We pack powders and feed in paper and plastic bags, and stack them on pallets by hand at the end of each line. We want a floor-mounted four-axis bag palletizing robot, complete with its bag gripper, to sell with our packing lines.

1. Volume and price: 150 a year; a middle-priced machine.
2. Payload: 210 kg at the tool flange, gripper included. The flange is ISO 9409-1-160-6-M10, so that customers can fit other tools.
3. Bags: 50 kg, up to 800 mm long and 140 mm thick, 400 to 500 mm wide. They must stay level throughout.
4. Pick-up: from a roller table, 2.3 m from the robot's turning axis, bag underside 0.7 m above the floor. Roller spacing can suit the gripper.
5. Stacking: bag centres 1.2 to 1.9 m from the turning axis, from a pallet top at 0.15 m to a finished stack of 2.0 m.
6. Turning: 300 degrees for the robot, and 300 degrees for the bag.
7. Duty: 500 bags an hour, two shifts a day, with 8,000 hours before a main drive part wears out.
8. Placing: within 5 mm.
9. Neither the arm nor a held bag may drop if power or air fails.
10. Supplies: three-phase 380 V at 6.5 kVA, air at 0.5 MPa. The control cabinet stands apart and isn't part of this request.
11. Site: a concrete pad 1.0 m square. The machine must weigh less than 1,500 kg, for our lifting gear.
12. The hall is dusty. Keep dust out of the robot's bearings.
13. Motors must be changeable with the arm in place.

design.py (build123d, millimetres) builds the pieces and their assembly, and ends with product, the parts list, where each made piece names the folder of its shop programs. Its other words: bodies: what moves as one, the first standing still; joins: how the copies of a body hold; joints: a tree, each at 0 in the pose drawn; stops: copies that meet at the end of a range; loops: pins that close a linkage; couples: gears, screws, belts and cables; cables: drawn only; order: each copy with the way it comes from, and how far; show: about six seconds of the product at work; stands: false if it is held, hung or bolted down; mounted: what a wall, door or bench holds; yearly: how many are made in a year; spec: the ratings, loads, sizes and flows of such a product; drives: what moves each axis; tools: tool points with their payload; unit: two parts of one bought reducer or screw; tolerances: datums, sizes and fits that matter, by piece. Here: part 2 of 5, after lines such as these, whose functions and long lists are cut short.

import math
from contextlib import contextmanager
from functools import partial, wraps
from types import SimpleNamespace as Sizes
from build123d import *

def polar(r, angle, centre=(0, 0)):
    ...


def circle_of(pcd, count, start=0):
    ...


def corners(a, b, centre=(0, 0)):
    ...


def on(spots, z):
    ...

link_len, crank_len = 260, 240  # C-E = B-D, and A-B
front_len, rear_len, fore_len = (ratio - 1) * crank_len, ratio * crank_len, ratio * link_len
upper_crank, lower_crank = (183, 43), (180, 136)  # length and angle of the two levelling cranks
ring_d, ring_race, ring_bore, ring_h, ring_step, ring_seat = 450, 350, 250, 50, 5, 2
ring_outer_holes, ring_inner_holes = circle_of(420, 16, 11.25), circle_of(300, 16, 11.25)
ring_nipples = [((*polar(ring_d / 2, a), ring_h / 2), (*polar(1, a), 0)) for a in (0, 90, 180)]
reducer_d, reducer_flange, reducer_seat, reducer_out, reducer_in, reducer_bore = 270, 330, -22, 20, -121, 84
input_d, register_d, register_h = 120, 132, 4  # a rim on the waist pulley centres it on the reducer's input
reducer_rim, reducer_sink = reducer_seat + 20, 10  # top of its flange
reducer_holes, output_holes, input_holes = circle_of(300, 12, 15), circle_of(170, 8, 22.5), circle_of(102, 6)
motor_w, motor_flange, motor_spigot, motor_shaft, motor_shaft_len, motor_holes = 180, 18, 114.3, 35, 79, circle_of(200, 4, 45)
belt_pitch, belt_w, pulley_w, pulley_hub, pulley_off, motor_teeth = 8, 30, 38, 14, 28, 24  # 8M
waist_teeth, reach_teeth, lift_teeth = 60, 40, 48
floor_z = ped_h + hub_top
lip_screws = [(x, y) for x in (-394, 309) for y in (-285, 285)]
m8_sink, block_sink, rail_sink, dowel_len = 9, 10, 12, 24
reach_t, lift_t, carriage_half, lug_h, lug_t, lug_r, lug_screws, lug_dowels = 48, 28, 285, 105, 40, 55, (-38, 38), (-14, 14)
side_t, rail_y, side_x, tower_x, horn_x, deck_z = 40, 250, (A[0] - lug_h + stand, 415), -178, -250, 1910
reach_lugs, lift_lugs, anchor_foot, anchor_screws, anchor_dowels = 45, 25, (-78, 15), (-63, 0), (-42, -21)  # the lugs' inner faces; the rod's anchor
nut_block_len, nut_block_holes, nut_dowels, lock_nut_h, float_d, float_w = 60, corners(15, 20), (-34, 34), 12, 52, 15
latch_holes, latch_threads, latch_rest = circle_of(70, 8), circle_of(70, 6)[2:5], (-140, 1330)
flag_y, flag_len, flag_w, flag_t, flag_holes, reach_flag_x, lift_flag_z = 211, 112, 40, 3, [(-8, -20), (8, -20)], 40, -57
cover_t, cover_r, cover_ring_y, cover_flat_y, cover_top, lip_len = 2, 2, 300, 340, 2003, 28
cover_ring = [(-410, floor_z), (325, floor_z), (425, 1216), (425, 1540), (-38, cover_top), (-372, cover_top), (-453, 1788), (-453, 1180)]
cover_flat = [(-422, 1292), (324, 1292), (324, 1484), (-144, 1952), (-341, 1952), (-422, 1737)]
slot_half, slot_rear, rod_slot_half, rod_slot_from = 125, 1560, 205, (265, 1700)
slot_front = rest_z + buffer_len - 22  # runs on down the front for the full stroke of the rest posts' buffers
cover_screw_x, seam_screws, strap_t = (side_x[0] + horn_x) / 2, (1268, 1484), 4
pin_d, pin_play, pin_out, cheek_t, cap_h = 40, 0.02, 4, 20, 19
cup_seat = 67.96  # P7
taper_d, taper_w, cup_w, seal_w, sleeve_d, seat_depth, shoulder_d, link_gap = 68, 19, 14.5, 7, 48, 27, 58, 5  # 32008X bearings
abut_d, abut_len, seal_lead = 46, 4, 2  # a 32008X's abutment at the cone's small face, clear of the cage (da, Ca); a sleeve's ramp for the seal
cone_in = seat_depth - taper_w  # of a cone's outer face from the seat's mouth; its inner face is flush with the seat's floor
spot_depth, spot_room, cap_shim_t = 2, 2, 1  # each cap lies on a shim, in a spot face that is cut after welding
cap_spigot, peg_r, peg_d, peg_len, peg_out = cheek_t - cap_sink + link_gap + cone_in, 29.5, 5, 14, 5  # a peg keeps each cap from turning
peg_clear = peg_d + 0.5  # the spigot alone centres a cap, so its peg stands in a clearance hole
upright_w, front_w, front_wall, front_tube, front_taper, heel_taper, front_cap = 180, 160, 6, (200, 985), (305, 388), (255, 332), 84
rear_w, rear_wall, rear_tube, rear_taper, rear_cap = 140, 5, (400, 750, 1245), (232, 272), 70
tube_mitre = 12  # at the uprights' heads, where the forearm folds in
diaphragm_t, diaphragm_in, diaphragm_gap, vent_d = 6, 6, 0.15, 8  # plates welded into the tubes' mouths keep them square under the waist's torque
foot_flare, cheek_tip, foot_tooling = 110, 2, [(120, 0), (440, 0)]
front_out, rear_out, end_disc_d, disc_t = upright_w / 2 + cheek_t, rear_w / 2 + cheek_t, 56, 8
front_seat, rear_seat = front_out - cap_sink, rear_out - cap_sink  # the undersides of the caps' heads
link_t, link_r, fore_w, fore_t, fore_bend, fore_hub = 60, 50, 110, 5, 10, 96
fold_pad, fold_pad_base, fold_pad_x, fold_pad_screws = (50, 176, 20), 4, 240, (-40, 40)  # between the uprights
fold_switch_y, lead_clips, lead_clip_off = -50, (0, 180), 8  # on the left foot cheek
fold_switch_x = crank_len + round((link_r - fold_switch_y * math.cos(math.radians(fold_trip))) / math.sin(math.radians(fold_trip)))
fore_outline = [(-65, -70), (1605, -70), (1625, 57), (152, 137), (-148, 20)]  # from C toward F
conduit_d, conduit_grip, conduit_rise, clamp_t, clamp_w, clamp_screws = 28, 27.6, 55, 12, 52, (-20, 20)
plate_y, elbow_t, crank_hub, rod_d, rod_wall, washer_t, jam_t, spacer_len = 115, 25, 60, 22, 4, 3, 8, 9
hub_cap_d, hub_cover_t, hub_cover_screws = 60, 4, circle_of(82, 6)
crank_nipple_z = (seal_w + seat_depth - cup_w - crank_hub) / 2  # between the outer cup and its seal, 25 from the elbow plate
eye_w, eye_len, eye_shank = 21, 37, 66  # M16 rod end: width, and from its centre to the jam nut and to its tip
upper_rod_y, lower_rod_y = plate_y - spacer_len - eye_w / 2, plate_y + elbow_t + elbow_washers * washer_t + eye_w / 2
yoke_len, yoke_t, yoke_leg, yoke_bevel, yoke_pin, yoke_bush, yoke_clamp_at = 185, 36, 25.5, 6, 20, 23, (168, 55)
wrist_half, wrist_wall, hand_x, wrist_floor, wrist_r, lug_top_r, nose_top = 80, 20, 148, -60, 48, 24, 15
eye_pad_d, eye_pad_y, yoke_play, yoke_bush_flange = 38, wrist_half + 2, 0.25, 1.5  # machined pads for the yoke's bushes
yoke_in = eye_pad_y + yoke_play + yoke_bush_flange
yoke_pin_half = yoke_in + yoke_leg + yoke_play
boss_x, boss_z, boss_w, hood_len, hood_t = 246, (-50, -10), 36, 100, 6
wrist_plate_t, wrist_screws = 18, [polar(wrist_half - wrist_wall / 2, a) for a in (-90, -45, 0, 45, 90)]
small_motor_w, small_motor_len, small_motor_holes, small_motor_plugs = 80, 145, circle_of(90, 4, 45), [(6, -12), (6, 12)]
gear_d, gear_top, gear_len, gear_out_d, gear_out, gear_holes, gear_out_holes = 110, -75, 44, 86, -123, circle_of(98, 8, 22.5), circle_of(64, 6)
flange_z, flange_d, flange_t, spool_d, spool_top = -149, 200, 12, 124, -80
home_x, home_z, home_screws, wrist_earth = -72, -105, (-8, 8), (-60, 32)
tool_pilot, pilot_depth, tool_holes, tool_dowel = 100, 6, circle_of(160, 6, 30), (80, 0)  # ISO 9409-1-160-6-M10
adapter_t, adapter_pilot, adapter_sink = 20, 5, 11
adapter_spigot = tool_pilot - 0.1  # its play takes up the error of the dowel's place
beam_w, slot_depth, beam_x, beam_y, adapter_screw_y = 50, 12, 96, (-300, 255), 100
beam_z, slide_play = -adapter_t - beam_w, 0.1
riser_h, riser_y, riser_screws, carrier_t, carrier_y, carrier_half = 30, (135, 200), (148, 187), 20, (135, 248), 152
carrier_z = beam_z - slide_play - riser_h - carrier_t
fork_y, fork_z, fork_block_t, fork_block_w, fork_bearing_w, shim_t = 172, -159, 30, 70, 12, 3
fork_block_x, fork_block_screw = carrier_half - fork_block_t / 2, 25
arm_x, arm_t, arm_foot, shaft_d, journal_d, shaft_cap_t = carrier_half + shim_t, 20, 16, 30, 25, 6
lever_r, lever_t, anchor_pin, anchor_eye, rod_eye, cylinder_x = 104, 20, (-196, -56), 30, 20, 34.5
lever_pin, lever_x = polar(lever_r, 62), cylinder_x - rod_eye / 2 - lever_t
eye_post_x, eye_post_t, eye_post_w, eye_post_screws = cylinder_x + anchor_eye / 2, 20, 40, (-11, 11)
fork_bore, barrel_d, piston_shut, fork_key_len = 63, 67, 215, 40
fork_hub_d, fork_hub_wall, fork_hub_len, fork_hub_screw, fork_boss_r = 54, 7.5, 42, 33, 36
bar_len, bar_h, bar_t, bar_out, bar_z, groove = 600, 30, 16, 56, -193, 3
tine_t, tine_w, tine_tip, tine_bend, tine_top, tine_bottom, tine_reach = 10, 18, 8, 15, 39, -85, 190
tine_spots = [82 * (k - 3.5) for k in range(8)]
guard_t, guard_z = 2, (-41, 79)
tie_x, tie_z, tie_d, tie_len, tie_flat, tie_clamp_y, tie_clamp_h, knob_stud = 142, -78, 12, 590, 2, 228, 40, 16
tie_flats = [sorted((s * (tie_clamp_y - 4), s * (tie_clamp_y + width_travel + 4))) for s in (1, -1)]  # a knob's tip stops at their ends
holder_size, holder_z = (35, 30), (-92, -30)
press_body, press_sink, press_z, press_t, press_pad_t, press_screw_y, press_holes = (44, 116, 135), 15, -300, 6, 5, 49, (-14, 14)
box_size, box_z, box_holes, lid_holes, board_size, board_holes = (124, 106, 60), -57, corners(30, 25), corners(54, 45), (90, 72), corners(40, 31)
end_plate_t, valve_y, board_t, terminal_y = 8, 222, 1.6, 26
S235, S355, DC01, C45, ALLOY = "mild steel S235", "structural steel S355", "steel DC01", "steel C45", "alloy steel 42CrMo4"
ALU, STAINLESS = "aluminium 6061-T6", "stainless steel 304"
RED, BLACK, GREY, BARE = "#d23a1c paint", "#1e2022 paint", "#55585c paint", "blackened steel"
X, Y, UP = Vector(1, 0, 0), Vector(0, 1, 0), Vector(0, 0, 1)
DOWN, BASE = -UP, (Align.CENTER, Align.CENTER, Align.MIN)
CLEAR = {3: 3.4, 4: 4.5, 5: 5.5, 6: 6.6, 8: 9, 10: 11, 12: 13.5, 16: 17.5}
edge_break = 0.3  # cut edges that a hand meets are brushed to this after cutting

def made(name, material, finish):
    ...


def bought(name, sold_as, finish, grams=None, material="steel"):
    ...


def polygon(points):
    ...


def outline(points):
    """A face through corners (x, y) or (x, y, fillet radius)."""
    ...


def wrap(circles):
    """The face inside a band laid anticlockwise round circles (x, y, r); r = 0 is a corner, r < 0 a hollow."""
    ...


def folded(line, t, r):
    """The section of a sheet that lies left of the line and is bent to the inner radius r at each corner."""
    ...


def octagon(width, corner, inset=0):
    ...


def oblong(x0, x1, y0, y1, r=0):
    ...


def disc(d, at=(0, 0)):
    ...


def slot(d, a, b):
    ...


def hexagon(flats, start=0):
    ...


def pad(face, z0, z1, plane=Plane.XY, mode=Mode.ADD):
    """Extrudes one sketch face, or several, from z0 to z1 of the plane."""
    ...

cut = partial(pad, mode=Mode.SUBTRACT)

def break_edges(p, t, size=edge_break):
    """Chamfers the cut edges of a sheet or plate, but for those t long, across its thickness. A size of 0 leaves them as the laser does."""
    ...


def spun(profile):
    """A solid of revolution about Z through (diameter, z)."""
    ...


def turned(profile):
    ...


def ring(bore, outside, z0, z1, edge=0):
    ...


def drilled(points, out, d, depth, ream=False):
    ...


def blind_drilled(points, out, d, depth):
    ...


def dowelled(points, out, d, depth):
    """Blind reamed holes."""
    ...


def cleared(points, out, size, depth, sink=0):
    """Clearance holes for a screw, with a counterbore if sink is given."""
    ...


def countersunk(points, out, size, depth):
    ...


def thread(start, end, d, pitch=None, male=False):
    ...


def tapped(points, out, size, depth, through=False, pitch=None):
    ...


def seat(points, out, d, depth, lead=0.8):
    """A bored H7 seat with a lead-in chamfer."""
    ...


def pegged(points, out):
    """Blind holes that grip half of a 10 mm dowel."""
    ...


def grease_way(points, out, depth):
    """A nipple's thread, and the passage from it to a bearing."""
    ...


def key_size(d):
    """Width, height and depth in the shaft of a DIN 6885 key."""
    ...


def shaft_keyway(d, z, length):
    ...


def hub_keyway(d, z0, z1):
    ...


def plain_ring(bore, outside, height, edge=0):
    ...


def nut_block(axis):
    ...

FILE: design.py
@made("Reach nut block", S355, BARE)
def make_reach_nut_block():
    return nut_block("Reach")


@made("Lift nut block", S355, BARE)
def make_lift_nut_block():
    return nut_block("Lift")


@made("Rod anchor", S355, GREY)
def make_rod_anchor():
    eye = polar(*lower_crank)
    with BuildPart() as p:
        pad(wrap([(*eye, 24), (anchor_foot[0], -lug_h, 0), (anchor_foot[1], -lug_h, 0), (anchor_foot[1], 30 - lug_h, 0)]), 0, elbow_t)
        drilled([(*eye, elbow_t)], UP, 16, elbow_t, ream=True)
        tapped([(x, -lug_h, elbow_t / 2) for x in anchor_screws], -Y, 12, 20)
        pegged([(x, -lug_h, elbow_t / 2) for x in anchor_dowels], -Y)
    return p.part


@made("Switch flag", S235, "zinc steel")
def make_switch_flag():
    with BuildPart() as p:
        pad(folded([(-32, 0), (0, 0), (0, flag_len)], flag_t, flag_t), -flag_w / 2, flag_w / 2, Plane.YZ)
        cleared(on(flag_holes, flag_t), UP, 5, flag_t)
    return p.part


# ================================================================ covers (x, height, distance out from the middle)
def cover_side(side):
    """A flat with six facets folded back from its edges; the corners are welded and dressed."""
    flat, rim = [Vector(*q, side * cover_flat_y) for q in cover_flat], [Vector(*q, side * cover_ring_y) for q in cover_ring]
    out, relief, base, leaves = UP * side, 4, [], []
    for k, (i, j) in enumerate([(0, 1), (2, 3), (3, 4), (4, 5), (5, 6), (6, 7)]):
        a, b = flat[k], flat[(k + 1) % 6]
        along = (b - a).normalized()
        away, down = along.cross(UP), (rim[i] - a - along * along.dot(rim[i] - a)).normalized()
        angle = away.get_angle(down)
        back = cover_r * math.tan(math.radians(angle) / 2)
        p, q = a + along * relief - away * back, b - along * relief - away * back
        base += [p, q]
        bend = Solid.revolve(polygon([p, q, q + out * cover_t, p + out * cover_t]), angle, Axis(p - out * cover_r, along * side))
        before, after = along * 0.2 * (k > 1), along * 0.2 * (0 < k < 5)  # root gaps of the seams between facets
        facet = [a + along * relief + down * back, b - along * relief + down * back, b + (rim[j] - b).normalized() * 2 * relief - after,
                 rim[j] - after, rim[i] + before, a + (rim[i] - a).normalized() * 2 * relief + before]
        leaves += [bend, Solid.extrude(polygon(facet), down.cross(along) * side * cover_t)]
    with BuildPart() as p:
        extrude(polygon(base), cover_t, dir=out)
        add(leaves)
    return p.part


def cover_band(side, edge):
    """Runs round the housing, with the slot for the uprights and two lips under the floor."""
    line = [(cover_ring[0][0] + lip_len, floor_z), cover_ring[0], *cover_ring[:0:-1], (cover_ring[1][0] - lip_len, floor_z)]
    (x, z), rear = rod_slot_from, [(0, slot_rear), (-500, slot_rear), (-500, 2100)]
    with BuildPart() as p:
        pad(folded(line, cover_t, cover_r), *sorted((side * 0.5, side * cover_ring_y)))
        cut(polygon([(500, 2100), (500, slot_front), (0, slot_front), *rear]), -slot_half, slot_half)
        if side < 0:  # wider on the left, for the levelling rod and its conduit clamp, which roll on the rod's ball ends
            cut(polygon([(x + 100, 2100), (x + 100, z + 100), (x - 100, z - 100), *rear]), -rod_slot_half, 0)
        break_edges(p, cover_t, edge)
        cleared([(x, floor_z - cover_t, side * y) for x, y in lip_screws if y > 0], -Y, 6, cover_t)
        cleared([(cover_screw_x, cover_top + cover_t, side * rail_y)], Y, 6, cover_t)
        cut([disc(CLEAR[6], (z, 0)) for z in seam_screws], cover_ring[2][0] - 1, cover_ring[2][0] + cover_t + 1, Plane.YZ)
    return p.part


@made("Right cover side", DC01, RED)
def make_right_cover_side():
    return cover_side(1)


@made("Left cover side", DC01, RED)
def make_left_cover_side():
    return cover_side(-1)


@made("Right cover band", DC01, RED)
def make_right_cover_band(edge=edge_break):
    return cover_band(1, edge)


@made("Left cover band", DC01, RED)
def make_left_cover_band(edge=edge_break):
    return cover_band(-1, edge)


@made("Seam strap", S235, RED)
def make_seam_strap():
    """Welded behind the front edge of the right cover; two screws in the seam hold the left one to it."""
    with BuildPart() as p:
        pad(oblong(-20, 20, seam_screws[0] - 30, seam_screws[1] + 15, 3), -strap_t, 0)
        tapped([(0, z, 0) for z in seam_screws], UP, 6, strap_t, True)
    return p.part


def corner_facet(k, i, j, side=1):
    """The plane of the triangle between corner k of the flat and corners i and j of the band, and its corners in that plane."""
    a, b, c = Vector(*cover_ring[i], side * cover_ring_y), Vector(*cover_ring[j], side * cover_ring_y), Vector(*cover_flat[k], side * cover_flat_y)
    plane = Plane(a, x_dir=b - a, z_dir=(b - a).cross(c - a))
    return plane, [plane.to_local_coords(q) for q in (a, b, c)]


def cover_corner(*which):
    with BuildPart() as p:
        pad(outline([(q.X, q.Y, 1) for q in corner_facet(*which)[1]]), 0, cover_t)
    return p.part


front_corner, rear_corner = (1, 1, 2), (0, 7, 0)


@made("Front cover corner", DC01, RED)
def make_front_cover_corner():
    return cover_corner(*front_corner)


@made("Rear cover corner", DC01, RED)
def make_rear_cover_corner():
    return cover_corner(*rear_corner)


# ================================================================ links (x along the link, z along its pins)
def box_tube(depth, width, wall, span, mitre=0, pad_screws=()):
    with BuildPart() as p:
        pad(oblong(-depth / 2, depth / 2, -width / 2, width / 2, 2 * wall), *span, Plane.YZ)
        cut(oblong(wall - depth / 2, depth / 2 - wall, wall - width / 2, width / 2 - wall, wall), *span, Plane.YZ)
        if mitre:
            cut(polygon([(span[1], depth / 2), (span[1] - depth * math.tan(math.radians(mitre)), -depth / 2), (span[1], -depth / 2)]), -width, width)
        if pad_screws:
            tapped([(fold_pad_x, depth / 2, z) for z in pad_screws], Y, 6, wall, True)
    return p.part


@made("Front tube", S355, RED)
def make_front_tube():
    return box_tube(front_w, upright_w, front_wall, front_tube, tube_mitre, fold_pad_screws)


@made("Rear tube", S355, RED)
def make_rear_tube():
    return box_tube(rear_w, upright_w, rear_wall, rear_tube[1:], tube_mitre)


@made("Foot tube", S355, RED)
def make_foot_tube():
    return box_tube(rear_w, rear_w, rear_wall, rear_tube[:2])


def diaphragm(depth, width, wall):
    """Closes a tube's mouth, but for a hole that vents it."""
    a, b = (size / 2 - wall - diaphragm_gap for size in (depth, width))
    with BuildPart() as p:
        pad(oblong(-a, a, -b, b, wall), 0, diaphragm_t)
        cut(disc(vent_d), 0, diaphragm_t)
    return p.part


@made("Front diaphragm", S355, RED)
def make_front_diaphragm():
    return diaphragm(front_w, upright_w, front_wall)


@made("Rear diaphragm", S355, RED)
def make_rear_diaphragm():
    return diaphragm(rear_w, upright_w, rear_wall)


@made("Foot diaphragm", S355, RED)
def make_foot_diaphragm():
    return diaphragm(rear_w, rear_w, rear_wall)


def cap_seat(x, face, out, cap_d):
    """The spot face, bore and peg hole for a cap, all cut on the welded upright."""
    floor = face - out.Z * spot_depth
    cut(disc(cap_d + spot_room, (x, 0)), *sorted((floor, face)))
    seat([(x, 0, floor)], out, sleeve_d, cheek_t - spot_depth)
    dowelled([(x + peg_r, 0, floor)], out, peg_d - 0.02, peg_len - peg_out + 2)


def cheek(width, taper, cap_d):
    """Laps the side of an upright's tube, and runs out on it in a taper."""
    with BuildPart() as p:
        pad(wrap([(0, 0, width / 2), (taper[1], -width / 2, 0), (taper[1], width / 2, 0)]), 0, cheek_t)
        cut(polygon([(taper[0], cheek_t), (taper[1], cheek_tip), (taper[1], cheek_t)]), -width, width, Plane.XZ)
        break_edges(p, cheek_t)
        cap_seat(0, cheek_t, UP, cap_d)
    return p.part


@made("Front cheek", S355, RED)
def make_front_cheek():
    return cheek(front_w, front_taper, front_cap)


@made("Heel cheek", S355, RED)
def make_heel_cheek():
    return cheek(front_w, heel_taper, front_cap)


@made("Rear cheek", S355, RED)
def make_rear_cheek():
    return cheek(rear_w, rear_taper, rear_cap)


def foot_cheek(p, face, out):
    """Carries pins A and B, and flares behind B, where the rear upright bends most. face and out: its outer side."""
    pad(wrap([(0, 0, rear_w / 2), (rear_tube[1], -rear_w / 2, 0), (rear_tube[1], rear_w / 2, 0), (crank_len, foot_flare - 60, 60)]), 0, cheek_t)
    break_edges(p, cheek_t)
    for x in (0, crank_len):
        cap_seat(x, face, out, rear_cap)
    drilled(on(foot_tooling, cheek_t), UP, 8, cheek_t)


@made("Foot cheek", S355, RED)
def make_foot_cheek():
    with BuildPart() as p:
        foot_cheek(p, cheek_t, UP)
    return p.part


@made("Left foot cheek", S355, RED)
def make_left_foot_cheek():
    """The fold switch looks through it at the side of the short link."""
    with BuildPart() as p:
        foot_cheek(p, 0, DOWN)
        tapped([(fold_switch_x, fold_switch_y, 0)], DOWN, 12, cheek_t, True, pitch=1)
        tapped([(x, fold_switch_y - lead_clip_off, 0) for x in lead_clips], DOWN, 4, 13)
    return p.part


@made("Short link", S355, RED)
def make_short_link():
    ends = [(0, 0), (link_len, 0)]  # pins B and D
    with BuildPart() as p:
        pad(slot(2 * link_r, *ends), -link_t / 2, link_t / 2)
        cut([disc(shoulder_d, q) for q in ends], -link_t, link_t)
        for out in (UP, DOWN):
            seat(on(ends, out.Z * link_t / 2), out, cup_seat, seat_depth)
        grease_way([(x, link_r, 0) for x, _ in ends], Y, link_r - shoulder_d / 2 + 1)
    return p.part


fore_pins = (0, link_len, fore_len)
fore_slope = math.degrees(math.atan2(fore_outline[2][1] - fore_outline[3][1], fore_outline[2][0] - fore_outline[3][0]))


@made("Forearm side", S355, BLACK)
def make_forearm_side():
    with BuildPart() as p:
        pad(outline([(*q, r) for q, r in zip(fore_outline, (2, 15, 2, 15, 15))]), 0, fore_t)
        break_edges(p, fore_t)
        cut([disc(fore_hub + 0.4, (x, 0)) for x in fore_pins], 0, fore_t)
    return p.part


def short_of(a, b, by):
    """The point on the way from a to b that lies so far before b."""
    return polar(-by, math.degrees(math.atan2(b[1] - a[1], b[0] - a[0])), b)


@made("Forearm back", S355, BLACK)
def make_forearm_back():
    tail, _, tip, apex, heel = fore_outline
    with BuildPart() as p:
        pad(folded([short_of(apex, tip, 2), apex, heel, short_of(heel, tail, 7.5)], fore_t, fore_bend), fore_t - fore_w / 2, fore_w / 2 - fore_t)
    return p.part


@made("Forearm belly", S355, BLACK)
def make_forearm_belly():
    tail, chin, tip = fore_outline[:3]
    with BuildPart() as p:
        pad(folded([short_of(chin, tail, 1), chin, short_of(chin, tip, fore_t + 0.8)], fore_t, fore_bend), fore_t - fore_w / 2, fore_w / 2 - fore_t)
        drilled([(x, tail[1], 0) for x in fore_pins], -Y, 20, fore_t)  # for the grease gun
    return p.part


hub_lengths = {"Elbow": upright_w - 2 * link_gap, "Wrist": 2 * (wrist_half - wrist_wall - link_gap), "Crank": crank_hub}


def bearing_hub(name, nipple_z=0, cover_screws=()):
    """A hub for two tapered roller bearings."""
    h = hub_lengths[name] / 2
    with BuildPart() as p:
        ring(shoulder_d, fore_hub, -h, h, 0.5)
        for out in (UP, DOWN):
            seat([out * h], out, cup_seat, seat_depth)
        grease_way([(0, -fore_hub / 2, nipple_z)], -Y, (fore_hub - shoulder_d) / 2 + 1)
        if cover_screws:
            tapped(on(cover_screws, -h), DOWN, 5, 10)
    return p.part


@made("Elbow hub", S355, BLACK)
def make_elbow_hub():
    return bearing_hub("Elbow")


@made("Wrist hub", S355, BLACK)
def make_wrist_hub():
    return bearing_hub("Wrist")


@made("Crank hub", S355, RED)
def make_crank_hub():
    """Grease enters at its outer end, passes through both bearings, and leaves by the inner seal, whose lip faces out."""
    return bearing_hub("Crank", crank_nipple_z, hub_cover_screws)


@made("Hub cover", S235, RED)
def make_hub_cover():
    """Keeps the crank's outer seal in against the grease gun."""
    with BuildPart() as p:
        ring(hub_cap_d + 2, fore_hub, 0, hub_cover_t)
        cleared(on(hub_cover_screws, hub_cover_t), UP, 5, hub_cover_t)
    return p.part


def pin(z0, z1):
    with BuildPart() as p:
        ring(0, pin_d - pin_play, z0, z1, 1)
        tapped([(0, 0, z0)], DOWN, 12, 24)
        tapped([(0, 0, z1)], UP, 12, 24)
    return p.part


@made("Short pin", ALLOY, "steel")
def make_short_pin():
    return pin(-rear_seat - pin_out, rear_seat + pin_out)


@made("Long pin", ALLOY, "steel")
def make_long_pin():
    return pin(-front_seat - pin_out, front_seat + pin_out)


@made("Elbow pin", ALLOY, "steel")
def make_elbow_pin():
    return pin(-plate_y - crank_hub, front_seat + pin_out)


@made("Wrist pin", ALLOY, "steel")
def make_wrist_pin():
    return pin(disc_t + 0.3 - wrist_half, wrist_half - disc_t - 0.3)


# A pivot's screws clamp cap, cone, spacer, cone and cap into one solid stack. Only the spacer, faced to suit its pair of bearings, sets their preload.
# With the stack drawn tight, the gap under each cap's head is gauged and a shim is peeled to fill it within 0.05, so that the heads grip the fork as well.
# The caps' spigots pass through the cheeks, so a hub goes into its fork with room on both sides
hub_cap_gap = 1


def cap(d, height, edge, spigot, recess, over=-pin_play, peg_hole=True):
    """z = 0 is the underside of its head."""
    with BuildPart() as p:
        turned([(pin_d + 1, -spigot), (sleeve_d - 1.5, -spigot), (sleeve_d + over, 1 - spigot), (sleeve_d + over, 0), (d, 0), (d, height - edge),
            (d - 2 * edge, height), (0, height), (0, recess), (pin_d + 0.01, recess), (pin_d + 0.01, 0.5 - spigot)])
        countersunk([(0, 0, height)], UP, 12, height - recess)
        if peg_hole:
            blind_drilled([(peg_r, 0, 0)], DOWN, peg_clear, peg_out + 1)
    return p.part


@made("Front cap", C45, RED)
def make_front_cap():
    return cap(front_cap, cap_h, 3, cap_spigot, pin_out + 0.5)


@made("Rear cap", C45, RED)
def make_rear_cap():
    return cap(rear_cap, cap_h, 3, cap_spigot, pin_out + 0.5)


@bought("Cap shim", "laminated steel shim 70 x 48.5 x 2 with a peg hole, peels in steps of 0.05", "steel")
def make_cap_shim():
    """Drawn as peeled for a fork and a stack of nominal width."""
    with BuildPart() as p:
        ring(sleeve_d + 0.5, rear_cap, 0, cap_shim_t)
        cut(disc(peg_clear, (peg_r, 0)), 0, cap_shim_t)
    return p.part


@made("Hub cap", C45, RED)
def make_hub_cap():
    return cap(hub_cap_d, disc_t, 2, cone_in + hub_cap_gap, 0, peg_hole=False)


@made("End disc", C45, RED)
def make_end_disc():
    """Its screw draws its spigot into a press fit in the wrist's cheek."""
    return cap(end_disc_d - 0.2, disc_t, 0.5, wrist_wall + link_gap + cone_in - disc_t, 0, 0.06, False)


@made("Elbow sleeve", C45, "steel")
def make_elbow_sleeve():
    bore, d, end, head = pin_d + 0.01, sleeve_d - pin_play, plate_y + cone_in - front_seat, peg_out - cap_shim_t
    with BuildPart() as p:
        turned([(pin_d + 1, -cap_spigot), (sleeve_d - 1.5, -cap_spigot), (d, 1 - cap_spigot), (d, 0), (rear_cap, 0), (rear_cap, head),
            (d, head), (d, end - 1), (sleeve_d - 1.5, end), (bore, end), (bore, 0.5 - cap_spigot)])
        drilled([(peg_r, 0, head)], UP, peg_clear, head)
    return p.part


# The lug and middle sleeves set the preload at pins D and A: like the spacers they are faced to suit, once the lugs are dowelled and their bearings gauged.
sleeves = {"Link sleeve": rear_seat - cap_spigot - link_t / 2 + cone_in, "Lug sleeve": reach_lugs + lug_t - seat_depth - link_t / 2 + cone_in,
           "Middle sleeve": 2 * (lift_lugs + lug_t - seat_depth)}


def sleeve(name, necks=()):
    """necks: the ends (1 is +Z) that bear on a cone's small face, inside its cage."""
    plain, necked = [(sleeve_d - 1, 0), (sleeve_d, 0.5)], [(abut_d, 0), (abut_d, abut_len), (sleeve_d, abut_len + seal_lead)]
    low, high = ([(pin_d + 0.1, 0), *(necked if end in necks else plain)] for end in (-1, 1))
    with BuildPart() as p:
        turned(low + [(d, sleeves[name] - z) for d, z in high[::-1]])
    return p.part


@made("Link sleeve", C45, "steel")
def make_link_sleeve():
    return sleeve("Link sleeve")


@made("Lug sleeve", C45, "steel")
def make_lug_sleeve():
    return sleeve("Lug sleeve", necks=(1,))


@made("Middle sleeve", C45, "steel")
def make_middle_sleeve():
    return sleeve("Middle sleeve", necks=(-1, 1))


def cone_spacer(hub):
    """Its waist keeps it in the middle of the hub until the pin is in; its ends reach the cones inside their cages."""
    h, waist = hub / 2 - seat_depth, shoulder_d - 2
    half = [(waist, h - abut_len), (abut_d, h - abut_len), (abut_d, h), (pin_d + 1.1, h), (pin_d + 0.1, h - 0.5)]
    with BuildPart() as p:
        turned(half + [(d, -z) for d, z in half[::-1]])
    return p.part


@made("Elbow spacer", C45, "steel")
def make_elbow_spacer():
    return cone_spacer(hub_lengths["Elbow"])


@made("Wrist spacer", C45, "steel")
def make_wrist_spacer():
    return cone_spacer(hub_lengths["Wrist"])


@made("Link spacer", C45, "steel")
def make_link_spacer():
    """Too short for a waist between the cages: grease holds it on its cone until the pin is in."""
    h = link_t / 2 - seat_depth
    with BuildPart() as p:
        ring(pin_d + 0.1, abut_d, -h, h)
    return p.part


@made("Elbow plate", S355, RED)
def make_elbow_plate():
    eyes = [polar(*upper_crank), polar(*lower_crank)]
    with BuildPart() as p:
        pad(wrap([(0, 0, 62), *((*q, 22) for q in eyes)]), 0, elbow_t)
        cut([disc(fore_hub + 0.4), disc(44, (0, 98)), disc(30, (68, 100)), disc(30, (-68, 100))], 0, elbow_t)
        break_edges(p, elbow_t)
        tapped(on(eyes, 0), DOWN, 16, elbow_t, True)
    return p.part


rod_start = eye_len + jam_t
upper_rod_end = fore_len - link_len - yoke_len - jam_t


def rod(end):
    with BuildPart() as p:
        pad(disc(rod_d), rod_start, end, Plane.YZ)
        cut(disc(rod_d - 2 * rod_wall), rod_start, end, Plane.YZ)
        tapped([(rod_start, 0, 0)], -X, 16, 36)
        tapped([(end, 0, 0)], X, 16, 36)
    return p.part


@made("Upper rod", S355, BLACK)
def make_upper_rod():
    return rod(upper_rod_end)


@made("Lower rod", S355, BLACK)
def make_lower_rod():
    return rod(front_len - rod_start)


yoke_groove = (yoke_clamp_at[0] - 40, yoke_len + 20, yoke_clamp_at[1] - conduit_grip / 2, yoke_clamp_at[1] + conduit_grip / 2)


@made("Rod yoke", ALU, RED)
def make_rod_yoke():
    """Takes the rod, on the left, to both cheeks of the wrist. The arm's conduit ends in a groove of its cross bar."""
    a, b, r = yoke_in, yoke_in + yoke_leg, yoke_t / 2
    with BuildPart() as p:
        pad(outline([(-r, -b), (146, -b, 15), (yoke_len, 5, 10), (yoke_len, b), (-r, b), (-r, a), (150, a, 12), (150, 5, 12), (122, -a, 12), (-r, -a)]), -r, r)
        chamfer([e for e in p.edges().filter_by(Axis.Y) if abs(e.center().X + r) < 0.1], yoke_bevel)
        cut(oblong(*yoke_groove), -r, conduit_grip / 2 - r)
        for side in (1, -1):
            drilled([(0, side * b, 0)], Y * side, yoke_bush, yoke_leg, ream=True)
        tapped([(yoke_len, upper_rod_y, 0)], X, 16, 32)
        tapped([(yoke_clamp_at[0], yoke_clamp_at[1] + k, -r) for k in clamp_screws], DOWN, 5, 13)
    return p.part


@made("Yoke pin", "hardened shaft steel", "steel")
def make_yoke_pin():
    """Ground h6 shaft, pressed through both cheeks of the wrist; a washer at each end keeps it in the yoke."""
    with BuildPart() as p:
        ring(0, yoke_pin, -yoke_pin_half, yoke_pin_half, 1)
        for out in (UP, DOWN):
            tapped([out * yoke_pin_half], out, 12, 18)
    return p.part


@made("Eye spacer", C45, "zinc steel")
def make_eye_spacer():
    return plain_ring(16.2, 22, spacer_len, 0.5)


@made("Conduit clamp", ALU, "aluminium")
def make_conduit_clamp():
    half = clamp_w / 2
    with BuildPart() as p:
        pad(wrap([(0, 0, 19), (half, conduit_rise - 22, 0), (half, conduit_rise, 0), (-half, conduit_rise, 0), (-half, conduit_rise - 22, 0)]), 0, clamp_t)
        cut(disc(conduit_grip, (0, conduit_rise)), 0, clamp_t)
        drilled([(0, 0, clamp_t)], UP, rod_d + 0.5, clamp_t)
        tapped([(0, -19, clamp_t / 2)], -Y, 6, 10, True)
        tapped([(x, conduit_rise, clamp_t / 2) for x in clamp_screws], Y, 5, 13)
    return p.part


clamp_cap_h = 19


@made("Clamp cap", ALU, "aluminium")
def make_clamp_cap():
    with BuildPart() as p:
        pad(outline([(-clamp_w / 2, 0), (clamp_w / 2, 0), (clamp_w / 2, clamp_cap_h, 1), (-clamp_w / 2, clamp_cap_h, 1)]), 0, clamp_t)
        cut(disc(conduit_grip), 0, clamp_t)
        cleared([(x, clamp_cap_h, clamp_t / 2) for x in clamp_screws], Y, 5, clamp_cap_h)
    return p.part


# ================================================================ wrist
wrist_eye, wrist_nose = polar(*upper_crank), (hand_x + wrist_half + 1, nose_top)


def wrist_profile():
    return wrap([(0, 0, wrist_r), (hand_x - wrist_half, wrist_floor, 0), (wrist_nose[0], wrist_floor, 0), (*wrist_nose, 0), (*wrist_eye, lug_top_r)])


def wrist_plan(half, rear=-100):
    return outline([(rear, -half), (hand_x + half, -half, half), (hand_x + half, half, half), (rear, half)])


def wrist_hood():
    """The sloping wall over the motor."""
    slope = math.degrees(math.atan2(wrist_eye[1] - nose_top, wrist_eye[0] - wrist_nose[0]) - math.asin(lug_top_r / math.dist(wrist_eye, wrist_nose)))
    return Pos(*wrist_nose) * Rot(0, 0, slope) * oblong(0, hood_len, -10, hood_t)


def wrist_drum(z0, z1):
    """The round front with the boss for the conduit."""
    with BuildPart() as p:
        pad(wrist_plan(wrist_half), z0, z1)
        pad(slot(boss_w, (hand_x + wrist_half - 5, 0), (boss_x, 0)), *boss_z)
        fillet([e for e in p.edges() if abs(math.hypot(e.center().X - hand_x,
            e.center().Y) - wrist_half) < 0.1 and boss_z[0] - 1 < e.center().Z < boss_z[1] + 1 and abs(e.center().Y) < boss_w], 3)
    return p.part


def wrist_core(z0, z1):
    with BuildPart() as p:
        pad(wrist_plan(wrist_half - wrist_wall), z0, z1)
        cut(wrist_hood(), -wrist_half, wrist_half, Plane.XZ)
        fillet(p.edges().filter_by(GeomType.ELLIPSE), 3)  # blends the hood into the wall
    return p.part

def eye_pads(stock=0):
    """Stand out of both cheeks round the yoke's pin."""
    root, top = wrist_half - 1, eye_pad_y + stock
    pad_body = spun([(0, root), (eye_pad_d + 2 * (eye_pad_y - root), root), (eye_pad_d - 2 * stock, top), (0, top)])
    return [Plane((wrist_eye[0], 0, wrist_eye[1]), z_dir=Y * side).location * pad_body for side in (1, -1)]


@made("Wrist housing", "ductile iron", RED)
def make_wrist_housing():
    drum, core = wrist_drum(wrist_floor, 200), wrist_core(-100, 200)
    with BuildPart() as p:
        pad([wrist_profile(), oblong(hand_x, boss_x + boss_w, wrist_floor, 0)], -wrist_half, wrist_half, Plane.XZ)
        add(drum, mode=Mode.INTERSECT)
        add(core, mode=Mode.SUBTRACT)
        add(eye_pads())
        for side in (1, -1):
            seat([(0, side * wrist_half, 0)], Y * side, end_disc_d, disc_t)
            seat([(0, side * (wrist_half - disc_t), 0)], Y * side, sleeve_d, wrist_wall - disc_t)
            drilled([(wrist_eye[0], side * eye_pad_y, wrist_eye[1])], Y * side, yoke_pin - 0.03, eye_pad_y - wrist_half + wrist_wall, ream=True)
        tapped([(hand_x + x, y, wrist_floor) for x, y in wrist_screws], DOWN, 8, 19)
        tapped([(boss_x, 0, boss_z[1])], UP, 20, boss_z[1] - boss_z[0], True, pitch=1.5)
    return p.part


@made("Wrist plate", C45, RED)
def make_wrist_plate():
    """Centres the hand's motor above and its reducer below."""
    under, d = wrist_floor - wrist_plate_t, 2 * wrist_half
    with BuildPart() as p:
        turned([(45, gear_top), (gear_d, gear_top), (gear_d, under + 0.5), (gear_d + 1, under), (d - 1, under), (d, under + 0.5), (d, wrist_floor),
                (71, wrist_floor), (70, wrist_floor - 0.5), (70, wrist_floor - 4), (45, wrist_floor - 4)])
        cleared(on(wrist_screws, under), DOWN, 8, wrist_plate_t, sink=m8_sink)
        tapped(on(small_motor_holes, gear_top), DOWN, 6, wrist_floor - gear_top, True)
        tapped(on(gear_holes, gear_top), DOWN, 5, wrist_floor - gear_top, True)
        tapped([(home_x, y, under) for y in home_screws], DOWN, 4, 9)
        tapped([(*wrist_earth, wrist_floor)], UP, 6, wrist_plate_t, True)
    return p.part


@made("Tool flange", C45, RED)
def make_tool_flange():
    face, floor, rim = flange_z, flange_z + pilot_depth, flange_z + flange_t
    with BuildPart() as p:
        turned([(0, floor), (tool_pilot, floor), (tool_pilot, face + 0.8), (tool_pilot + 1.6, face), (flange_d - 1, face), (flange_d, face + 0.5),
            (flange_d, rim - 1), (flange_d - 2, rim),
                (spool_d, rim), (spool_d, spool_top), (gear_d + 3, spool_top), (gear_d + 3, gear_out + 3), (gear_out_d + 1, gear_out + 3),
                (gear_out_d, gear_out + 2.5), (gear_out_d, gear_out), (0, gear_out)])
        drilled([(0, 0, floor)], DOWN, 30, gear_out - floor)
        cleared(on(gear_out_holes, floor), DOWN, 8, gear_out - floor, sink=m8_sink)
        tapped(on(tool_holes, face), DOWN, 10, flange_t, True)
        drilled([(*tool_dowel, face)], DOWN, 10, flange_t, ream=True)
        drilled([(0, spool_d / 2, home_z)], Y, 12, 6.5)  # passes the home switch in mid-range
    return p.part


# ================================================================ gripper
@made("Adapter plate", ALU, "aluminium")
def make_adapter_plate():
    half = beam_x + beam_w / 2
    with BuildPart() as p:
        pad(oblong(-half, half, -120, 120, 8), -adapter_t, 0)
        pad(disc(adapter_spigot), 0, adapter_pilot)
        cut(disc(60), -adapter_t, adapter_pilot)
        cleared(on(tool_holes, -adapter_t), DOWN, 10, adapter_t, sink=adapter_sink)
        tapped(on(corners(beam_x, adapter_screw_y), 0), UP, 8, adapter_t, True)
        drilled([(*tool_dowel, 0)], UP, 9.98, adapter_t, ream=True)
    return p.part


def beam_section():
    """A 50 x 50 profile with four 9.2 mm T-slots."""
    h = beam_w / 2
    side = [(h, -h + 2), (h, -4.6), (h - 4, -4.6), (h - 4, -10), (h - 9, -10), (h - slot_depth, -6), (h - slot_depth, 6), (h - 9, 10), (h - 4, 10),
        (h - 4, 4.6), (h, 4.6), (h, h - 2)]
    return [(x * c - y * s, x * s + y * c) for c, s in ((1, 0), (0, 1), (-1, 0), (0, -1)) for x, y in side]


@made("Cross beam", "aluminium 6063-T6", "aluminium")
def make_cross_beam():
    with BuildPart() as p:
        pad(polygon(beam_section()), *beam_y)
        cut(disc(6.8), *beam_y)
        cleared([(0, -beam_w / 2, s * adapter_screw_y) for s in (1, -1)], -Y, 8, beam_w - slot_depth, sink=slot_depth)
        tapped([(0, 0, beam_y[0])], DOWN, 8, 20)
    return p.part


@made("Riser", ALU, "aluminium")
def make_riser():
    with BuildPart() as p:
        pad(oblong(-beam_w / 2, beam_w / 2, *riser_y), 0, riser_h)
        cleared([(0, y, riser_h) for y in riser_screws], UP, 8, riser_h)
    return p.part


eye_post_spots = [(eye_post_x + eye_post_t / 2, anchor_pin[0] + y) for y in eye_post_screws]


@made("Fork carrier", ALU, "aluminium")
def make_fork_carrier():
    """Slides on the beams to suit the bag. Its tail anchors its own cylinder, so the fork shuts alike at every width;
    the notch passes the lever and the other tail."""
    (y0, y1), notch, tail = carrier_y, fork_y + 56, anchor_pin[0] - eye_post_w / 2
    a, b, c = beam_w / 2 - beam_x, lever_x + lever_t + 4, eye_post_x + eye_post_t
    with BuildPart() as p:
        pad(outline([(-carrier_half, y0, 3), (a, y0), (a, notch, 3), (b, notch, 3), (b, tail, 3), (c, tail, 3), (c, y0, 1),
            (carrier_half, y0, 3), (carrier_half, y1, 3), (-carrier_half, y1, 3)]), 0, carrier_t)
        break_edges(p, carrier_t)
        cleared(on(corners(fork_block_x, fork_block_screw, (0, fork_y)), carrier_t), UP, 8, carrier_t, sink=m8_sink)
        cleared(on([(s * beam_x, y) for s in (1, -1) for y in riser_screws] + eye_post_spots, carrier_t), UP, 8, carrier_t)
        cleared([(s * tie_x, tie_clamp_y, carrier_t) for s in (1, -1)], UP, 6, carrier_t)
    return p.part


@made("Eye post", ALU, "aluminium")
def make_eye_post():
    half, foot = eye_post_w / 2, carrier_z + carrier_t - anchor_pin[1]
    with BuildPart() as p:
        pad(outline([(-half, foot), (half, foot), (half, 18, 15), (-half, 18, 15)]), 0, eye_post_t)
        tapped([(0, 0, eye_post_t)], UP, 12, eye_post_t, True)
        tapped([(x, foot, eye_post_t / 2) for x in eye_post_screws], -Y, 8, 22)
    return p.part


@made("Fork bearing block", ALU, "aluminium")
def make_fork_bearing_block():
    half, top = fork_block_w / 2, carrier_z - fork_z
    with BuildPart() as p:
        pad(outline([(-half, -36, 8), (half, -36, 8), (half, top), (-half, top)]), 0, fork_block_t)
        cut(disc(41), 0, fork_block_t)
        seat([(0, 0, fork_block_t)], UP, 46.97, fork_bearing_w)
        tapped([(x, top, fork_block_t / 2) for x in (-fork_block_screw, fork_block_screw)], Y, 8, 17)
    return p.part


# Under the cylinder's 143 N m the keys' flanks bear 79 MPa in the lever's hub and 48 in the arms', or 95 if one arm takes it all.
arm_key_z, lever_key_z = arm_x + fork_hub_len / 2, lever_x + fork_hub_len / 2
fork_keyways = [(journal_d, s * (arm_key_z + 4), fork_key_len + 16) for s in (1, -1)] + [(shaft_d, lever_key_z, fork_key_len + 8)]


@made("Fork shaft", C45, BARE)
def make_fork_shaft():
    shoulder, end, j, d = carrier_half - fork_bearing_w, arm_x + fork_hub_len - 0.5, journal_d + 0.01, shaft_d  # journals k6
    half = [(d, shoulder - 0.5), (d - 1, shoulder), (j, shoulder), (j, end - 0.5), (j - 1, end), (0, end)]
    with BuildPart() as p:
        turned(half + [(a, -z) for a, z in half[::-1]])
        for key in fork_keyways:
            shaft_keyway(*key)
        for out in (UP, DOWN):
            tapped([out * end], out, 8, 18)
    return p.part


@made("Fork spacer", C45, "steel")
def make_fork_spacer():
    return plain_ring(journal_d + 0.1, 31.5, shim_t)  # on the bearing's inner ring


def fork_hub(d, fit, screw_angles):
    """Is welded into its arm or lever, and then bored and broached. A set screw holds the key down."""
    spigot = d + 2 * fork_hub_wall
    with BuildPart() as p:
        turned([(d - 2, 0), (spigot - 1, 0), (spigot, 0.5), (spigot, arm_t), (fork_hub_d, arm_t), (fork_hub_d, fork_hub_len - 1),
            (fork_hub_d - 2, fork_hub_len), (d - 2, fork_hub_len)])
        seat([(0, 0, 0)], DOWN, d + fit, fork_hub_len, 0.5)
        hub_keyway(d, 0, fork_hub_len)
        for a in screw_angles:
            tapped([(*polar(fork_hub_d / 2, a), fork_hub_screw)], Vector(*polar(1, a)), 6, (fork_hub_d - d) / 2 + 1, True)
    return p.part


@made("Arm hub", S355, "#b02a20 paint")
def make_arm_hub():
    return fork_hub(journal_d, -0.02, (0,))  # N7: the shaft's end screw draws it on


@made("Lever hub", S355, "#b02a20 paint")
def make_lever_hub():
    return fork_hub(shaft_d, 0, (0, -90))


@made("Swing arm", S355, "#b02a20 paint")
def make_swing_arm():
    top, low, back = bar_z + bar_h / 2, bar_z - bar_h / 2, bar_out + arm_foot
    with BuildPart() as p:
        pad(wrap([(0, 0, fork_boss_r), (2, -74, -34), (bar_out - 13, top, 0), (bar_out, top, 0), (bar_out, low, 0), (back, low, 0), (back, top + 10, 0),
            (44, -58, 38)]), 0, arm_t)
        cut(disc(journal_d + 2 * fork_hub_wall + 0.4), 0, arm_t)
        cleared([(back, bar_z, arm_t / 2)], X, 10, back - bar_out)
    return p.part


@made("Fork lever", S355, "#b02a20 paint")
def make_fork_lever():
    with BuildPart() as p:
        pad(wrap([(0, 0, fork_boss_r), (*lever_pin, 12)]), 0, lever_t)
        cut(disc(shaft_d + 2 * fork_hub_wall + 0.4), 0, lever_t)
        tapped([(*lever_pin, lever_t)], UP, 10, lever_t, True)
    return p.part


@made("Shaft cap", C45, BARE)
def make_shaft_cap():
    with BuildPart() as p:
        ring(0, 40, 0, shaft_cap_t, 0.5)
        countersunk([(0, 0, shaft_cap_t)], UP, 8, shaft_cap_t)
    return p.part


@made("Tine bar", STAINLESS, "stainless steel")
def make_tine_bar():
    with BuildPart() as p:
        pad(oblong(-bar_len / 2 - 5, bar_len / 2 + 5, -bar_h / 2, bar_h / 2), 0, bar_t)
        cut([oblong(x - tine_w / 2 - 0.2, x + tine_w / 2 + 0.2, -bar_h, bar_h) for x in tine_spots], bar_t - groove, bar_t)
        tapped([(x, 0, bar_t - groove) for x in tine_spots], UP, 8, bar_t - groove, True)
        tapped([(s * (arm_x + arm_t / 2), 0, bar_t) for s in (1, -1)], UP, 10, bar_t, True)
    return p.part


@made("Tine", STAINLESS, "stainless steel")
def make_tine():
    a, root = tine_w / 2, 2 * tine_bend + tine_t
    with BuildPart() as p:
        pad(folded([(tine_top, 0), (tine_bottom, 0), (tine_bottom, tine_reach)][::-1], tine_t, tine_bend), -a, a, Plane.YZ)
        cut([polygon([(s * a, root), (s * a, tine_reach), (s * tine_tip / 2, tine_reach)]) for s in (1, -1)], 0, 100, Plane.XZ)
        cleared([(0, 0, tine_t)], UP, 8, tine_t)
    return p.part


@made("Bag guard", STAINLESS, "stainless steel")
def make_bag_guard():
    h, (z0, z1) = bar_len / 2 + 5, guard_z
    with BuildPart() as p:
        pad(outline([(-h, z0, 5), (h, z0, 5), (h, z1 - 15, 5), (h - 15, z1, 5), (15 - h, z1, 5), (-h, z1 - 15, 5)]), 0, guard_t)
        cut([slot(CLEAR[8], (x, 0), (x, z1 - 20)) for x in tine_spots], 0, guard_t)
        break_edges(p, guard_t)
    return p.part


press_outline, press_spots = (-210, 210, -70, 70, 25), [(s * beam_x, y) for s in (1, -1) for y in press_holes]


@made("Press plate", "aluminium 5052-H32", "aluminium")
def make_press_plate():
    with BuildPart() as p:  # lies on the bag
        pad(oblong(*press_outline), -press_t, 0)
        break_edges(p, press_t)
        countersunk(on(press_spots, -press_t), DOWN, 6, press_t)
    return p.part


@made("Press pad", "rubber NR", "black rubber")
def make_press_pad():
    """Keeps the bag from sliding along the tines."""
    with BuildPart() as p:
        pad(oblong(*press_outline), -press_pad_t, 0)
        cut([disc(16, q) for q in press_spots], -press_pad_t, 0)
    return p.part


@made("Tie rod", STAINLESS, "stainless steel")
def make_tie_rod():
    with BuildPart() as p:
        pad(disc(tie_d), -tie_len / 2, tie_len / 2)
        for z0, z1 in tie_flats:
            cut(oblong(-tie_d, tie_d, tie_d / 2 - tie_flat, tie_d), z0, z1)
    return p.part


@made("Rod holder", ALU, "aluminium")
def make_rod_holder():
    """Fixes the middle of a tie rod to its beam."""
    (out, w), x = holder_size, tie_x - beam_x - beam_w / 2
    with BuildPart() as p:
        pad(oblong(0, out, -w / 2, w / 2), *holder_z)
        drilled([(x, w / 2, tie_z)], Y, tie_d + 0.1, w)
        cleared([(out, 0, beam_z + beam_w / 2)], X, 8, out)
        tapped([(x, 0, holder_z[0])], DOWN, 6, tie_z - holder_z[0] - 4, True)
    return p.part


@made("Tie clamp", "brass C360", "brass")
def make_tie_clamp():
    z = tie_z - carrier_z - carrier_t
    with BuildPart() as p:
        pad(oblong(-15, 15, -15, 15), 0, tie_clamp_h)
        drilled([(0, 15, z)], Y, tie_d + 0.2, 30)
        tapped([(0, 0, tie_clamp_h)], UP, 8, tie_clamp_h - z - 3, True)
        tapped([(0, 0, 0)], DOWN, 6, 12)
    return p.part


@made("Box plate", "aluminium 5052-H32", "aluminium")
def make_box_plate():
    half, row = beam_x + beam_w / 2, beam_z + beam_w / 2 - box_z
    with BuildPart() as p:
        pad(outline([(-half, row - 25, 5), (-60, row - 25, 5), (-60, -40, 5), (60, -40, 5), (60, row - 25, 5), (half, row - 25, 5),
            (half, row + 25, 5), (-half, row + 25, 5)]), 0, end_plate_t)
        cleared([(s * beam_x, row, end_plate_t) for s in (1, -1)], UP, 8, end_plate_t)
        tapped(on(box_holes, end_plate_t), UP, 5, end_plate_t, True)
    return p.part


@made("Junction board", "FR4", "green")
def make_junction_board():
    """Fused 24 V distribution for four sensors, and three more sensors or solenoids, with their lamps and freewheel diodes."""
    with BuildPart() as p:
        pad(oblong(-board_size[0] / 2, board_size[0] / 2, -board_size[1] / 2, board_size[1] / 2), 0, board_t)
        cut([disc(3.2, q) for q in board_holes], 0, board_t)
    return p.part


# ================================================================ bought: fasteners
def make_screw(standard, d, length):
    head, high, key = {"ISO4762": ({3: 5.5, 4: 7, 5: 8.5, 6: 10, 8: 13, 10: 16, 12: 18, 16: 24}[d], d,
        {3: 2.5, 4: 3, 5: 4, 6: 5, 8: 6, 10: 8, 12: 10, 16: 14}[d]),
                       "ISO7380": (1.75 * d, 0.55 * d, 0.64 * d), "ISO10642": (2.24 * d, 0, 0.64 * d), "ISO4026": (d, 0, d / 2)}[standard]
    top = {"ISO4762": [(d, 0), (head, 0), (head, 0.9 * high), (0.9 * head, high)],
        "ISO7380": [(d, 0), (head, 0), (head, 0.15 * high), (0.78 * head, 0.7 * high), (0.45 * head, high)],
           "ISO10642": [(d, (d - head) / 2), (head, 0)], "ISO4026": [(d, 0)]}[standard]
    with BuildPart() as p:
        turned([(0, -length), (d - 1.2, -length), (d, 0.6 - length), *top, (0, high)])
        cut(hexagon(key), high - (0.55 if standard == "ISO4762" else 0.38) * d, high)
    return p.part


def make_hex_screw(d, length):
    with BuildPart() as p:
        ring(0, d, -length, 1, 0.6)
        pad(hexagon(1.5 * d), 0, 0.625 * d)
    return p.part


def make_nut(d, flats, height):
    with BuildPart() as p:
        pad(hexagon(flats), 0, height)
        cut(disc(d), 0, height)
    return p.part


def make_locking_nut(d, flats, height, collar):
    """With a nylon insert."""
    with BuildPart() as p:
        pad(hexagon(flats), 0, height)
        pad(disc(0.8 * flats), height, collar)
        cut(disc(d), 0, collar)
    return p.part


def make_key(d, length, square=False):
    w, h, deep = key_size(d)
    plan = oblong(-w / 2, w / 2, -length / 2, length / 2) if square else slot(w, (0, (w - length) / 2), (0, (length - w) / 2))
    with BuildPart() as p:
        pad(plan, d / 2 - deep, d / 2 - deep + h, Plane.YZ)
    return p.part


def make_shoulder_screw(d, length, size, stud):
    with BuildPart() as p:
        turned([(0, -stud), (size, -stud), (size, 0), (d - 0.04, 0), (d - 0.04, length), (1.5 * d, length), (1.5 * d, length + 0.7 * d),
            (0, length + 0.7 * d)])
        cut(hexagon(d / 2), length + 0.3 * d, length + 0.7 * d)
        thread((0, 0, 0), (0, 0, -stud), size, male=True)
    return p.part


def make_lock_nut(d, outside, height, pitch):
    with BuildPart() as p:
        ring(d, outside, 0, height, 0.8)
        cut([Rot(0, 0, a) * oblong(outside / 2 - 2, outside, -2.5, 2.5) for a in range(0, 360, 90)], 0, height)
        thread((0, 0, 0), (0, 0, height), d, pitch)
    return p.part


def make_t_nut():
    with BuildPart() as p:
        pad(polygon([(-9.5, 0), (9.5, 0), (9.5, 4.8), (7.3, 6.5), (-7.3, 6.5), (-9.5, 4.8)]), -10, 10, Plane.XZ)
        tapped([(0, 0, 0)], DOWN, 8, 6.5, True)
    return p.part


def make_slider():
    """Runs in a T-slot. z = 0 is the foot of its neck."""
    half = [(4.55, 0), (4.55, 4.15), (9.9, 4.15), (9.9, 9), (7.7, 10.6)]
    with BuildPart() as p:
        pad(polygon(half + [(-x, z) for x, z in half[::-1]]), -riser_y[1], -riser_y[0], Plane.XZ)
        tapped([(0, y, 0) for y in riser_screws], DOWN, 8, 10.6, True)
    return p.part


def make_buffer(d, length, size, stud):
    with BuildPart() as p:
        turned([(0, -stud), (size, -stud), (size, 0), (d, 0), (d, length - 3), (d - 6, length), (0, length)])
        thread((0, 0, 0), (0, 0, -stud), size, male=True)
    return p.part


def make_fold_pad():
    w, length, h = fold_pad
    with BuildPart() as p:
        pad(oblong(-w / 2, w / 2, -length / 2, length / 2, 3), 0, h)
        cleared([(0, y, h) for y in fold_pad_screws], UP, 6, h, sink=h - fold_pad_base)
    return p.part


def make_nipple():
    with BuildPart() as p:
        turned([(0, -5.5), (6, -5.5), (6, 0), (6, 4), (4.8, 6), (4.8, 7.5), (6.5, 8.5), (6.5, 9.5), (4, 11.5), (0, 11.5)])
        pad(hexagon(7), 0, 4)
        thread((0, 0, 0), (0, 0, -5.5), 6, male=True)
    return p.part


def make_stud(d, length):
    with BuildPart() as p:
        ring(0, d, -length, 0, 0.6)
    return p.part


def make_star_knob():
    with BuildPart() as p:
        turned([(0, -knob_stud), (8, -knob_stud), (8, 2), (18, 2), (16, 22), (40, 26), (40, 36), (32, 40), (0, 40)])
        cut([disc(12, q) for q in circle_of(46, 5)], 18, 40)
        thread((0, 0, 2), (0, 0, -knob_stud), 8, male=True)
    return p.part


# ================================================================ bought: bearings and seals
def make_taper_cup():
    with BuildPart() as p:
        turned([(56, 0), (taper_d, 0), (taper_d, cup_w), (63.5, cup_w)])
    return p.part


def make_taper_cone():
    """The inner ring with its rollers and cage; to ISO 355 it is as wide as the whole bearing."""
    with BuildPart() as p:
        turned([(pin_d, 0), (50, 0), (50, 0.5), (56.1, 0.5), (63.4, cup_w), (63.4, 16), (54, 16), (54, taper_w), (pin_d, taper_w)])
    return p.part


def make_ball_inner(bore, shoulder, width):
    with BuildPart() as p:
        turned([(bore, 0), (shoulder, 0), (shoulder, width), (bore, width)])
    return p.part


def make_ball_outer(shoulder, outside, width):
    return plain_ring(shoulder + 0.1, outside, width, 0.3)


def make_floating_ring(outer):
    """The balls are drawn as a ridge on the inner ring; they hold the outer one, which slides in its bore."""
    d, rim, mid = (36.1, float_d, float_w / 2) if outer else (36, 25, float_w / 2)
    with BuildPart() as p:
        turned([(rim, 0), (d, 0), (d, mid - 4), (d + 8, mid), (d, mid + 4), (d, float_w), (rim, float_w)])
    return p.part


def make_thrust_outer(b):
    with BuildPart() as p:
        ring(b.race + 0.1, b.d, 0, b.w, 0.5)
        cleared(on(b.holes, b.w), UP, b.bolt, b.w, sink=b.sink)
    return p.part


def make_seal():
    with BuildPart() as p:
        turned([(sleeve_d, 0.5), (52, 0.5), (52, 4), (63, 4), (63, 0), (taper_d, 0), (taper_d, seal_w), (sleeve_d, seal_w)])
    return p.part


def make_yoke_bush():
    with BuildPart() as p:
        turned([(yoke_pin + 0.05, -yoke_bush_flange), (30, -yoke_bush_flange), (30, 0), (yoke_bush + 0.05, 0), (yoke_bush + 0.05, 19.5), (yoke_bush - 1, 20),
            (yoke_pin + 0.05, 20)])
    return p.part


def make_rod_end():
    """The eye stands round Z, and the shank points along X."""
    with BuildPart() as p:
        pad(disc(42), -7.5, 7.5)
        pad(disc(16), 15, eye_shank, Plane.YZ)
        Sphere(14.35, mode=Mode.SUBTRACT)
        thread((26, 0, 0), (eye_shank, 0, 0), 16, male=True)
    return p.part


def make_rod_ball():
    with BuildPart() as p:
        Sphere(14.3)
        pad(disc(40), -eye_w / 2, eye_w / 2, mode=Mode.INTERSECT)
        cut(disc(16), -eye_w, eye_w)
    return p.part


def make_rod_boot():
    """Sits on a face of the eye, at z = 0, with its lip round the ball."""
    with BuildPart() as p:
        turned([(24.8, 0), (29.5, 0), (29.5, 1), (24, 2.7), (20.5, 2.7)])
    return p.part


def make_slewing_outer():
    mid = (ring_h + ring_step) / 2
    with BuildPart() as p:
        turned([(ring_race + 0.4, 0), (ring_d, 0), (ring_d, ring_h - 2), (ring_d - 4, ring_h), (ring_race + 0.4, ring_h),
            (ring_race + 0.4, mid + 14), (ring_race + 28.4, mid), (ring_race + 0.4, mid - 14)])
        cleared(on(ring_outer_holes, ring_h), UP, 12, ring_h)
        for point, out in ring_nipples:
            grease_way([point], out, (ring_d - ring_race) / 2)
    return p.part


def make_slewing_inner():
    mid, top = (ring_h + ring_step) / 2, ring_h + ring_step
    with BuildPart() as p:
        turned([(ring_bore, ring_step), (ring_race, ring_step), (ring_race, mid - 14), (ring_race + 28, mid), (ring_race, mid + 14),
            (ring_race, top), (ring_bore, top)])
        tapped(on(ring_inner_holes, top), UP, 12, 26)
    return p.part


# ================================================================ bought: drives
def make_waist_case():
    with BuildPart() as p:
        turned([(120.2, -115), (reducer_d - 10, -115), (reducer_d, -110), (reducer_d, reducer_seat), (reducer_flange, reducer_seat),
            (reducer_flange, reducer_rim),
                (reducer_d, reducer_rim), (reducer_d, 2), (230.2, 2), (230.2, -40), (120.2, -40)])
        cleared(on(reducer_holes, reducer_rim), UP, 10, reducer_rim - reducer_seat, sink=reducer_sink)
    return p.part


def make_waist_output():
    with BuildPart() as p:
        ring(reducer_bore, 230, -39.9, reducer_out)
        tapped(on(output_holes, reducer_out), UP, 12, 26)
    return p.part


def make_waist_input():
    with BuildPart() as p:
        ring(reducer_bore, input_d, reducer_in, -40.1)
        tapped(on(input_holes, reducer_in), DOWN, 6, 16)
    return p.part


def make_hand_case():
    with BuildPart() as p:
        turned([(32.2, gear_top), (gear_d - 0.03, gear_top), (gear_d - 0.03, gear_top - gear_len), (gear_out_d + 0.1, gear_top - gear_len),
            (gear_out_d + 0.1, -99.9), (32.2, -99.9)])
        cleared(on(gear_holes, gear_top - gear_len), DOWN, 5, gear_len, sink=5.5)
    return p.part


def make_hand_output():
    with BuildPart() as p:
        ring(0, gear_out_d - 0.03, gear_out, -100)
        tapped(on(gear_out_holes, gear_out), DOWN, 8, 17)
    return p.part


def make_hand_input():
    with BuildPart() as p:
        ring(19, 32, -99.8, gear_top - 1)
        hub_keyway(19, -100, gear_top)
    return p.part


def make_motor(width, length, spigot, shaft, holes, size, plugs):
    """The flange's face is z = 0, the shaft points up; windings, brake and encoder lie below."""
    flange, h = 0.1 * width, width / 2
    with BuildPart() as p:
        pad(polygon(octagon(width, 0.08 * width)), -flange, 0)
        pad(polygon(octagon(width, 0.34 * width)), 0.2 * width - length, -flange)
        pad(disc(0.62 * width), -length, 0.2 * width - length)
        pad(disc(spigot - 0.03), 0, 3)
        for q, plane, z0, z1 in plugs:
            pad(disc(0.2 * width, q), z0, z1, plane)
        cut(disc(shaft + 0.2), -0.6 * length, 3)
        cleared(on(holes, 0), UP, size, flange)
    return p.part


def large_motor(length):
    return partial(make_motor, motor_w, length, motor_spigot, motor_shaft, motor_holes, 12, [((0, z - length), Plane.YZ, 50, 112) for z in (20, 75)])


def make_motor_shaft(d, out, inside, key):
    with BuildPart() as p:
        ring(0, d - 0.01, -inside, out, 0.5)
        shaft_keyway(d, *key)
    return p.part


def pulley_radius(teeth):
    return (teeth * belt_pitch / math.pi - 1.372) / 2


def hub_of(bore):
    return 56 if bore == motor_shaft else 48


def make_pulley(teeth, bore):
    """Only a motor's pulley has flanges: the belt is hooked over it, and then slides on to the plain wheel."""
    r = pulley_radius(teeth)
    with BuildPart() as p:
        pad(disc(2 * r), 0, pulley_w)
        cut([slot(5.2, polar(r - 0.8, a), polar(r + 3, a)) for a in (360 * k / teeth for k in range(teeth))], 0, pulley_w)
        for z in (0, pulley_w - 2) if teeth == motor_teeth else ():
            pad(disc(2 * r + 7), z, z + 2)
        if bore < reducer_bore:
            pad(disc(hub_of(bore)), pulley_w, pulley_w + pulley_hub)
            hub_keyway(bore, 0, pulley_w + pulley_hub)
            tapped([(hub_of(bore) / 2, 0, pulley_w + pulley_hub / 2)], X, 6, 9, True)
        else:
            fit_d, top = input_d + 0.04, pulley_w + register_h
            turned([(fit_d, pulley_w), (register_d, pulley_w), (register_d, top), (fit_d + 1, top), (fit_d, top - 0.5)])
            cleared(on(input_holes, 0), DOWN, 6, pulley_w)
        if teeth == reach_teeth:
            cleared(on(latch_holes, 0), DOWN, 8, pulley_w)
        cut(disc(bore), 0, pulley_w + pulley_hub)
    return p.part


def make_belt(teeth, centres):
    """From the large wheel along X to the motor's; the teeth are drawn on the free spans."""
    big, small = pulley_radius(teeth), pulley_radius(motor_teeth)
    lean, z0 = math.degrees(math.asin((big - small) / centres)), (pulley_w - belt_w) / 2
    with BuildPart() as p:
        pad(wrap([(0, 0, big + 2.6), (centres, 0, small + 2.6)]), z0, z0 + belt_w)
        cut(wrap([(0, 0, big), (centres, 0, small)]), z0, z0 + belt_w)
        pad([Rot(0, 0, -s * lean) * disc(4.6, (x, s * (big - 0.5))) for s in (1, -1) for x in range(32, int(centres) - 26, belt_pitch)], z0, z0 + belt_w)
    return p.part
